**Background**

Skilled players want a metal yo-yo for string tricks. It must spin for a long time at the end of the string and stay there when tugged. It comes back only when the player feeds slack string into the gap. Players clean it, free knots and replace worn parts at home or at a contest table.

**Goals**

- Spin freely for at least 60 s from 6,000 rpm.
- Let two strands of string, side by side, run freely in the gap; grip and wind up when slack is fed in.
- Catch the string easily: the gap is at least 15 mm wide at its mouth.
- Run without vibration that the finger notices.
- Leave no place beside the gap where the string can slip in and jam, and no edge that cuts it.
- Open and close by hand, without tools, at no more than 1 N m, and stay shut in play.
- Use wearing parts of sizes that any yo-yo shop stocks.

**Constraints**

- Volume: 20,000 a year.
- Size: at most 52 mm in diameter and 45 mm wide, for a pocket and a small hand.
- Mass: 50 to 75 g.
- String: twisted polyester, 1.3 mm thick and 1 m long, with an end loop that the player can open by untwisting.
- Load: the string pulls with up to 40 N, at the end of a throw and in a hard return.
- Environment: sweaty hands, dust and indoor floors. It is sold in several bright colours, which must not peel or rub off.
- Maker: a general metal-goods firm with milling, pressing, turning and finishing, and outside suppliers of castings, mouldings, rubber goods, fasteners, bearings, springs and textiles.

The designer's answer:

**What a minute of spin demands**

At 6,000 rpm (628 rad/s), the average drag may be no more than inertia × 628 / 60. At the brief's limits, a 75 g yo-yo with its mass at a 19 mm radius has 27,000 g mm², so it may lose 0.28 N mm. The support of the string and the placing of the mass decide the layout.

The other loads are the 40 N string pull and the clamp force from a 1 N m hand.

| Choice | Taken | Alternative, and why it loses |
|---|---|---|
| String support | Ball bearing | Loop on a 4 mm axle: 0.74 N × friction 0.25 × 2 mm = 0.37 N mm, over the allowance |
| Body | One aluminium piece, hollowed behind | Solid: about 122 g. Steel rim rings: more spin for the mass, but two more pieces to centre |
| Grip on the string | Replaceable soft pads | Ribs cut in the faces: when they wear, the whole half is worn |
| Joint | Loose steel axle in two like halves | Stud turned on one half: two different halves, and a worn stud scraps one |

**Two halves on one axis**

I choose a size C bearing, 6.35 × 12.7 × 4.76 mm, because yo-yo shops stock it. Each half has a 6.32 mm post that enters the bore by 2.1 mm. The tips stay 4.76 − 2 × 2.1 = 0.56 mm apart, so the shoulders close on the inner ring first and set the gap.

The M4 × 10 axle pulls the halves together. With friction of 0.2, 1 N m gives 1,000 / (0.11 + 0.2 × (2.0 + 3.5)) = 826 N, taken as 800 N.

- Axle: 800 / 8.78 mm² = 91 MPa, and at most 800 / 5.32 mm² = 150 MPa at the socket. The usual 45H set screw stands over 1,000 MPa.
- Shoulder: the inner ring's end face runs from 6.65 to 7.5 mm, which is 9.4 mm². That gives 85 MPa, against a yield of about 275 MPa for 6061-T6.
- Thread: the axle stands 5.0 mm in one half and 4.44 mm in the other. The chamfer and the countersink leave 3.7 mm of full thread in the second. Counting half the cylinder, 800 / (0.5 × π × 4 × 3.7) = 34 MPa in shear, against a yield of about 160 MPa.

The axle must never reach the bottom of both holes, or the ring would stay loose. Two 5.0 mm threads, the 0.56 mm between the posts and two 0.45 mm chamfers give 11.46 mm of room for 10 mm of axle. A 12 mm axle would bottom.

**Keeping the string out of the bearing**

The shoulder is 8.2 mm across, so it clears the outer ring's 10.1 mm bore. Around it, a 13 mm pocket clears the outer ring by 0.15 mm radially and 0.8 mm axially. The ring enters the pocket by 0.3 mm, twice its chamfer. The slit is therefore straight where it narrows, and far too thin for a 1.3 mm string.

The bearing's concave face, of 5.7 mm radius, steers the string to the middle.

**Running free, then gripping**

The faces stand 4.76 − 2 × 0.3 = 4.16 mm apart. Two strands take 2.6 mm and run free. Each pad lies 0.1 mm under its face, so the pads are 4.36 mm apart. Three strands take 3.9 mm of that and four (5.2 mm) cannot pass, so fed slack wedges against the silicone.

The pads are the common 19 × 14 × 1 mm rings, in grooves 1.1 mm deep. The groove's edges are rounded to 0.2 mm for the string.

Outside the pads, a straight cone rises at 44° to the face and opens the gap to 17.4 mm at its foot. Over the same radius, 30° would open it to only 12 mm. At 55°, with the same rim, the yo-yo would be 46.7 mm wide. Both break the brief.

**Weight out at the rim**

A cup 33 mm across and 13.5 mm deep hollows the back of each half. It removes 57 g from the pair, nearly half the solid mass, but only 28 % of the inertia. What remains is 65 g and 19,400 g mm². In each half, the outermost 7 mm of rim weighs 15.1 g and gives 0.5 × 15.1 × (23² + 16.5²) ≈ 6,050 g mm², well over half of that half's share.

The web is 2.1 mm thick at the cone and 3.4 mm under the grooves. A hub stands in the cup because the axle hole runs deeper than the cup floor. It leaves 1.6 mm behind the drill point.

**Making 40,000 halves that run true**

| Piece | Count | Material | Process |
|---|---|---|---|
| Half | 2 | Aluminium 6061-T6 | Turned from bar in two chuckings, tumbled, anodised and dyed |
| Response pad | 2 | Silicone, adhesive back | Cut from strip on a steel-rule die |
| Axle | 1 | Blackened steel | Bought, ISO 4026 M4 × 10 |
| Bearing | 1 | Bearing steel 100Cr6 | Bought, size C, shielded, concave |
| String | 1 | Polyester | Bought, 1.3 × 1,000 mm |

Die casting would suit the number, but pores upset balance and spoil a bright dyed finish. Bar has neither fault.

The post, shoulder, thread, grooves and cone are cut in one chucking, so they share an axis. The face grooves are over 2 mm wide, with flat floors, for a small boring bar. The second chucking bores the cup, whose inside corners of 1 and 2 mm suit a stiff tool.

The tap goes 6.8 mm deep for 5.0 mm of full thread, and the drill 8.0 mm, which leaves room for chips. Anodising takes about 0.01 mm of the post's 0.03 mm play, so the bearing still slips on if the tolerances of post and bore together take less than the other 0.02 mm. The post's has yet to be set.

**Putting it together**

1. Stick a pad in each groove.
2. Run the axle 5 mm into one half, socket outward.
3. Push the bearing on the other half's post.
4. Open the string's end loop and lay it round the bearing.
5. Turn one half over and screw the two together, 6.3 turns, until the shoulders stop on the inner ring.

**Where it stands against the brief**

| Target | Verdict |
|---|---|
| 60 s of spin | To be tested; average drag must stay under 0.20 N mm |
| Two strands free, slack grips | Two strands met, 2.6 in 4.16 mm; grip to be tested |
| Mouth of 15 mm | Met, 17.4 mm |
| No vibration felt | To be tested; both halves 0.015 mm off the same way give 0.062 kg × 0.000015 m × 628² = 0.37 N. Cups bored off the post's axis add up to 0.22 N per 0.01 mm, so their run-out needs a limit |
| String cannot slip in | Met; the slit is about 0.17 mm at worst with the post's play, against 1.3 mm of string |
| No cutting edge | To be tested; the lip's inner edge has no drawn radius and relies on tumbling, so one must be added |
| By hand, 1 N m, stays shut | Opening met, about 0.8 N m by the same friction; staying shut to be tested, as only friction holds it |
| Stocked wearing parts | Met: bearing, pads, axle and string |
| 52 × 45 mm | Met, 46.9 × 40.2 mm |
| 50 to 75 g | Met, 65 g |
| 40 N pull | To be tested for the bearing and for the pads' adhesive; the clamped joint sees 20 N a side against 160 N of friction |
| Colour, sweat and dust | To be tested; the dye sits in the oxide, but a hard knock will bare metal. The bearing has shields but no seals, so fine dust can still get in. Its steel and the axle's can rust in sweat; stainless ones must be sought if they do |
| 20,000 a year | Not costed; bar turning and die cutting suit the number, but the machine hours are not worked out |

Three weak spots remain:

- The lip between pocket and pad groove is only 0.4 mm thick, because the bearing and the pad leave no more room. A careless tool can dent it and raise a burr. This is still open: if trials show it, the lip's top must be sunk below the face.
- If the player runs the axle hard home in one half, only about 4 mm is left for the other. With 3.2 mm of full thread, the shear rises to 40 MPa, which it still bears.
- A body nearer 52 mm could hold more spin for the same mass. I stay at 47 mm, which comes out of 50 mm bar.

design.py (build123d, millimetres) builds the pieces and their assembly, and ends with product, the parts list, where each made piece names the folder of its shop programs. Its other words: bodies: what moves as one, the first standing still; joins: how the copies of a body hold; joints: a tree, each at 0 in the pose drawn; after: joints that move first; loose: taken away before the rest moves; lifted: off the floor for this move; stops: copies that meet at the end of a range; order: each copy with the way it comes from, and how far; show: about six seconds of the product at work; comes_out: pulls right out; yearly: how many are made in a year; spec: the ratings, loads, sizes and flows of such a product; turn: leaves its place by turning.

FILE: design.py
"""Unresponsive aluminium yo-yo: two turned halves, screwed on one axle, clamp a concave ball bearing."""
from math import radians, sqrt, tan

from build123d import *


# Bearing: size C (R188), 1/4 x 1/2 x 3/16 in, with a concave string face
BEARING_BORE, BEARING_D, BEARING_W, RING_CHAMFER = 6.35, 12.7, 4.76, 0.15
INNER_RING_D, OUTER_RING_BORE, SHIELD_SINK = 7.5, 10.1, 0.9
CONCAVE_R, CONCAVE_W = 5.7, 4.0
RACE_D, SHIELD_T, SHIELD_SLIT = 8.3, 0.2, 0.05

# Axle: set screw ISO 4026 M4
AXLE_D, PITCH, AXLE_CHAMFER, SOCKET_AF = 4.0, 0.7, 0.45, 2.0
AXLE_L, SOCKET_DEPTH = 10.0, 2.5
AXLE_IN = 5.0  # in the first half, leaving 4.4 for the second

# Response pad: the standard 19 x 14 self-adhesive ring
PAD_D, PAD_BORE = 19.0, 14.0
PAD_T = 1.0  # with its adhesive

# Half, outside; heights are from the end of the rim
FACE_D, FACE_Z, FACE_EDGE_R = 22.4, 18.0, 0.5
CONE_D, LEDGE_D, LEDGE_Z, LEDGE_R = 36.2, 38.6, 11.4, 0.5
BEVEL_TOP_Z, BEVEL_FOOT_Z = 10.8, 7.0
BODY_D, CREST_R, RIM_END_D, RIM_R = 47.0, 1.0, 45.0, 1.0

# Half, seat for the size C bearing and groove for the 19 mm pad
POST_D, POST_H, POST_CHAMFER = BEARING_BORE - 0.03, 2.1, 0.2  # still a slip fit when anodised
SHOULDER_D, SHOULDER_SINK = 8.2, 0.3  # the ring's chamfers hide in the pockets, and the string gap is 4.16
POCKET_D, POCKET_DEPTH = BEARING_D + 0.3, 1.1
GROOVE_D, GROOVE_BORE = PAD_D + 0.1, PAD_BORE - 0.2
GROOVE_DEPTH, GROOVE_EDGE_R = PAD_T + 0.1, 0.2  # the thickest pad lies flush, between edges rounded for the string

# Half, blind M4 thread: full thread, then the run-out of the tap's lead (form C). Closed, the two full threads
# and the gap between the posts span 10.56, more than the longest axle
SINK_D, TAP_DRILL_D, DRILL_POINT = 4.6, AXLE_D - PITCH, 118
THREAD_DEPTH, TAP_LEAD, DRILL_DEPTH = 5.0, 1.8, 8.0

# Half, cup
CUP_D, CUP_WALL_Z, FLOOR_D, FLOOR_Z, CUP_R = 33.0, 9.0, 26.0, 13.5, 2.0
HUB_TOP_D, HUB_FOOT_D, HUB_Z, HUB_R = 7.0, 10.0, 9.2, 1.0

# String: an end loop for the bearing and a slip loop for the finger
STRING_D, PLY_D, FINGER_LOOP_D = 1.3, 0.9, 18.0
STRING_L = 60.0

# Where the bearing half and the string lie, from the axle half
BEARING_X, STRING_X = 54.2, 98.0

SHOULDER_Z = FACE_Z - SHOULDER_SINK
POST_Z = SHOULDER_Z + POST_H
POCKET_Z = FACE_Z - POCKET_DEPTH
PAD_Z = FACE_Z - GROOVE_DEPTH
TAP_DEPTH = THREAD_DEPTH + TAP_LEAD
MID_Z = SHOULDER_Z + BEARING_W / 2
POST_GAP = BEARING_W - 2 * POST_H
AXLE_IN_SECOND = AXLE_L - AXLE_IN - POST_GAP
POINT_H = TAP_DRILL_D / 2 / tan(radians(DRILL_POINT / 2))
CONCAVE_CENTRE = BEARING_D / 2 + sqrt(CONCAVE_R**2 - (CONCAVE_W / 2) ** 2)
SHIELD_SPAN = BEARING_W - 2 * SHIELD_SINK


def half_section(*corners):
    """A sketch to revolve, from corners (diameter, height, corner radius)."""
    with BuildSketch() as section:
        Polygon(*[(d / 2, z) for d, z, _ in corners], align=None)
        for d, z, radius in corners:
            if radius:
                fillet(section.vertices().sort_by_distance((d / 2, z))[0], radius)
    return section.sketch


def make_half():
    with BuildPart() as half:
        # Rim, bevel, ledge, cone and inner face
        with BuildSketch(Plane.XZ):
            add(half_section(
                (0, 0, 0), (RIM_END_D, 0, RIM_R), (BODY_D, BEVEL_FOOT_Z, CREST_R), (LEDGE_D, BEVEL_TOP_Z, 0),
                (LEDGE_D, LEDGE_Z, LEDGE_R), (CONE_D, LEDGE_Z, 0), (FACE_D, FACE_Z, FACE_EDGE_R), (0, FACE_Z, 0)))
        revolve(axis=Axis.Z)
        # Cup, which leaves the weight in the rim and a hub round the thread
        with BuildSketch(Plane.XZ):
            add(half_section(
                (0, 0, 0), (CUP_D, 0, 0), (CUP_D, CUP_WALL_Z, CUP_R), (FLOOR_D, FLOOR_Z, CUP_R),
                (HUB_FOOT_D, FLOOR_Z, HUB_R), (HUB_TOP_D, HUB_Z, HUB_R), (0, HUB_Z, 0)))
        revolve(axis=Axis.Z, mode=Mode.SUBTRACT)
        fillet(half.edges().group_by(Axis.Z)[0].sort_by(SortBy.RADIUS)[0], RIM_R)
        # Pad groove, and the lip inside it
        with BuildSketch(Plane.XY.offset(FACE_Z)):
            Circle(GROOVE_D / 2)
            Circle(GROOVE_BORE / 2, mode=Mode.SUBTRACT)
        extrude(amount=-GROOVE_DEPTH, mode=Mode.SUBTRACT)
        fillet(half.edges(Select.LAST).group_by(Axis.Z)[-1], GROOVE_EDGE_R)
        # Pocket that clears the outer ring
        with BuildSketch(Plane.XY.offset(FACE_Z)):
            Circle(POCKET_D / 2)
        extrude(amount=-POCKET_DEPTH, mode=Mode.SUBTRACT)
        # Shoulder that clamps the inner ring
        with BuildSketch(Plane.XY.offset(POCKET_Z)):
            Circle(SHOULDER_D / 2)
        extrude(amount=SHOULDER_Z - POCKET_Z)
        # Post that centres it
        with BuildSketch(Plane.XY.offset(SHOULDER_Z)):
            Circle(POST_D / 2)
        extrude(amount=POST_H)
        chamfer(half.edges().sort_by(Axis.Z)[-1], POST_CHAMFER)
        # Blind thread for the axle
        with Locations((0, 0, POST_Z)):
            CounterSinkHole(AXLE_D / 2, SINK_D / 2, TAP_DEPTH, 90)
            Hole(TAP_DRILL_D / 2, DRILL_DEPTH)
        with Locations((0, 0, POST_Z - DRILL_DEPTH - POINT_H / 2)):
            Cone(0, TAP_DRILL_D / 2, POINT_H, mode=Mode.SUBTRACT)
    return half.part


def make_response_pad():
    with BuildPart() as pad:
        with BuildSketch():
            Circle(PAD_D / 2)
            Circle(PAD_BORE / 2, mode=Mode.SUBTRACT)
        extrude(amount=PAD_T)
    return pad.part


def make_axle():
    with BuildPart() as axle:
        with BuildSketch():
            Circle(AXLE_D / 2)
        extrude(amount=-AXLE_L)
        chamfer(axle.edges().filter_by(GeomType.CIRCLE), AXLE_CHAMFER)
        with BuildSketch():
            RegularPolygon(SOCKET_AF / 2, 6, major_radius=False)
        extrude(amount=-SOCKET_DEPTH, mode=Mode.SUBTRACT)
    return axle.part


def make_bearing_inner_ring():
    """Stepped down at both ends, where the lips of the shields run."""
    with BuildPart() as ring:
        Cylinder(INNER_RING_D / 2, BEARING_W)
        Cylinder(RACE_D / 2, SHIELD_SPAN - 2 * (SHIELD_T + SHIELD_SLIT))
        Hole(BEARING_BORE / 2)
        chamfer(ring.edges().filter_by(GeomType.CIRCLE).group_by(SortBy.RADIUS)[0], RING_CHAMFER)
    return ring.part


def make_bearing_outer_ring():
    """With its two sunk shields; the balls and the cage between them are not drawn."""
    with BuildPart() as ring:
        Cylinder(BEARING_D / 2, BEARING_W)
        chamfer(ring.edges().filter_by(GeomType.CIRCLE), RING_CHAMFER)
        Torus(CONCAVE_CENTRE, CONCAVE_R, mode=Mode.SUBTRACT)
        Hole(OUTER_RING_BORE / 2)
        with BuildSketch(Plane.XY.offset(-SHIELD_SPAN / 2), Plane.XY.offset(SHIELD_SPAN / 2 - SHIELD_T)):
            Circle(OUTER_RING_BORE / 2)
            Circle(INNER_RING_D / 2 + SHIELD_SLIT, mode=Mode.SUBTRACT)
        extrude(amount=SHIELD_T)
    return ring.part


def make_string():
    end_loop_r = CONCAVE_CENTRE - CONCAVE_R + PLY_D / 2
    with BuildPart() as string:
        # End loop: one ply, which fits the waist of the outer ring
        Torus(end_loop_r, PLY_D / 2)
        # Two plies, twisted together
        with BuildSketch(Plane.ZX.offset(end_loop_r)):
            Circle(STRING_D / 2)
        extrude(amount=STRING_L)
        with Locations((0, end_loop_r + STRING_L + FINGER_LOOP_D / 2)):
            Torus(FINGER_LOOP_D / 2, STRING_D / 2)
    return string.part


if __name__ == "__main__":
    half, pad = make_half(), make_response_pad()
    assembly = Compound(children=[
        Location((0, 0, 0)) * half,  # Half-1
        Location((0, 0, PAD_Z)) * pad,  # Response pad-1
        Location((0, 0, POST_Z - AXLE_IN + AXLE_L)) * make_axle(),  # Axle-1
        Location((BEARING_X, 0, 0)) * half,  # Half-2
        Location((BEARING_X, 0, PAD_Z)) * pad,  # Response pad-2
        Location((BEARING_X, 0, MID_Z)) * make_bearing_inner_ring(),  # Bearing inner ring-1
        Location((BEARING_X, 0, MID_Z)) * make_bearing_outer_ring(),  # Bearing outer ring-1
        Location((STRING_X, 0, STRING_D / 2)) * make_string(),  # String-1
    ])

BEARING = {"bought": "yo-yo ball bearing size C (R188) 6.35 x 12.7 x 4.76, concave, shielded, 8 balls",
           "material": "bearing steel 100Cr6", "finish": "steel"}
UP, DOWN, LIFT = [0, 0, 1], [0, 0, -1], 30
UNSCREWED = round(360 * AXLE_IN_SECOND / PITCH)
product = {
    "name": "Aluminium trick yo-yo",
    "yearly": 20000,
    "pieces": {
        "Half": {"folder": "half", "material": "aluminium 6061-T6", "finish": "#0aa5d8 anodised aluminium"},
        "Response pad": {"folder": "response_pad", "material": "silicone", "finish": "#c4b414 rubber"},
        "Axle": {"bought": f"ISO4026 M{AXLE_D:g}x{AXLE_L:g}", "finish": "blackened steel"},
        "Bearing inner ring": BEARING,
        "Bearing outer ring": BEARING,
        "String": {"bought": "yo-yo string, twisted polyester 1.3 x 1000", "finish": "white fabric",
                   "material": "fabric"},  # polyester thread
    },
    "bodies": {
        "outer ring": ["Bearing outer ring-1"],
        "inner ring": ["Bearing inner ring-1"],
        "bearing half": ["Half-2", "Response pad-2"],
        "axle half": ["Half-1", "Response pad-1"],
        "axle": ["Axle-1"],
        "string": ["String-1"],
    },
    "joins": [
        ["Response pad-1", "Half-1", "glue"],  # by the pad's own primed adhesive back
        ["Response pad-2", "Half-2", "glue"],
    ],
    "joints": [
        # The axle turns in its half, by the fingers or a 2 mm key, and comes right out
        {"name": "thread", "type": "screw", "on": "axle half", "moves": "axle", "at": [0, 0, POST_Z], "axis": UP,
         "pitch": PITCH, "range": [0, round(360 * AXLE_IN / PITCH)], "comes_out": True},
        # No guide: a hand untwists the string's end loop and lays it round the outer ring, where its twist shuts it
        {"name": "loop", "type": "turn-slide", "on": "outer ring", "moves": "string", "at": [(BEARING_X + STRING_X) / 2, 0, 0],
         "axis": UP, "range": {"slide": [0, LIFT], "turn": [-180, 0]}, "after": {"loop.slide": LIFT}, "loose": True},
        # With the other half backed off, a hand turns the axle half over and sticks its post in the bearing, a slip fit
        {"name": "seat", "type": "turn-slide", "on": "inner ring", "moves": "axle half", "at": [BEARING_X / 2, 0, MID_Z],
         "axis": UP, "about": [0, 1, 0], "range": {"slide": [0, LIFT], "turn": [0, 180]},
         "after": {"seat.slide": LIFT, "close": UNSCREWED}, "loose": True},
        # The other half screws on the axle that now stands through the inner ring: 6.3 turns, until both shoulders
        # clamp that ring, with 800 N at a hand's 1 N m
        {"name": "close", "type": "screw", "on": "inner ring", "moves": "bearing half", "at": [BEARING_X, 0, POST_Z],
         "axis": DOWN, "pitch": PITCH, "range": [0, UNSCREWED], "after": {"seat.turn": 180}, "comes_out": True, "lifted": True},
        {"name": "spin", "type": "hinge", "on": "outer ring", "moves": "inner ring", "at": [BEARING_X, 0, MID_Z],
         "axis": UP, "after": {"seat.turn": 180}},
    ],
    "stops": [{"joint": "close", "at": 0, "between": ["Half-2", "Bearing inner ring-1"]}],
    # The last steps, stringing and screwing shut, are the moves "loop", "seat" and "close"
    "order": [
        {"put": ["Half-1", "Half-2", "String-1"]},
        {"put": ["Response pad-1", "Response pad-2"], "from": UP, "travel": 10},
        {"put": ["Axle-1"], "from": UP, "travel": 15},
        {"put": ["Bearing inner ring-1", "Bearing outer ring-1"], "from": UP, "travel": 15},
    ],
    "show": [
        {"move": {"loop.slide": LIFT}, "seconds": 0.4},
        {"move": {"loop.turn": -180}, "seconds": 0.6},
        {"move": {"loop.slide": MID_Z - STRING_D / 2, "seat.slide": LIFT / 2}, "seconds": 0.5},
        {"move": {"seat.turn": 180, "close": UNSCREWED}, "seconds": 0.9},
        {"move": {"seat.slide": 0}, "seconds": 0.5},
        {"move": {"close": 0}, "seconds": 1.2},
        {"move": {"spin": 2880}, "seconds": 2.5, "steady": True},
    ],
    "spec": {"grams": 65, "loads": [{"on": "Bearing outer ring-1", "newtons": 40, "way": [0, -1, 0]}]},
}
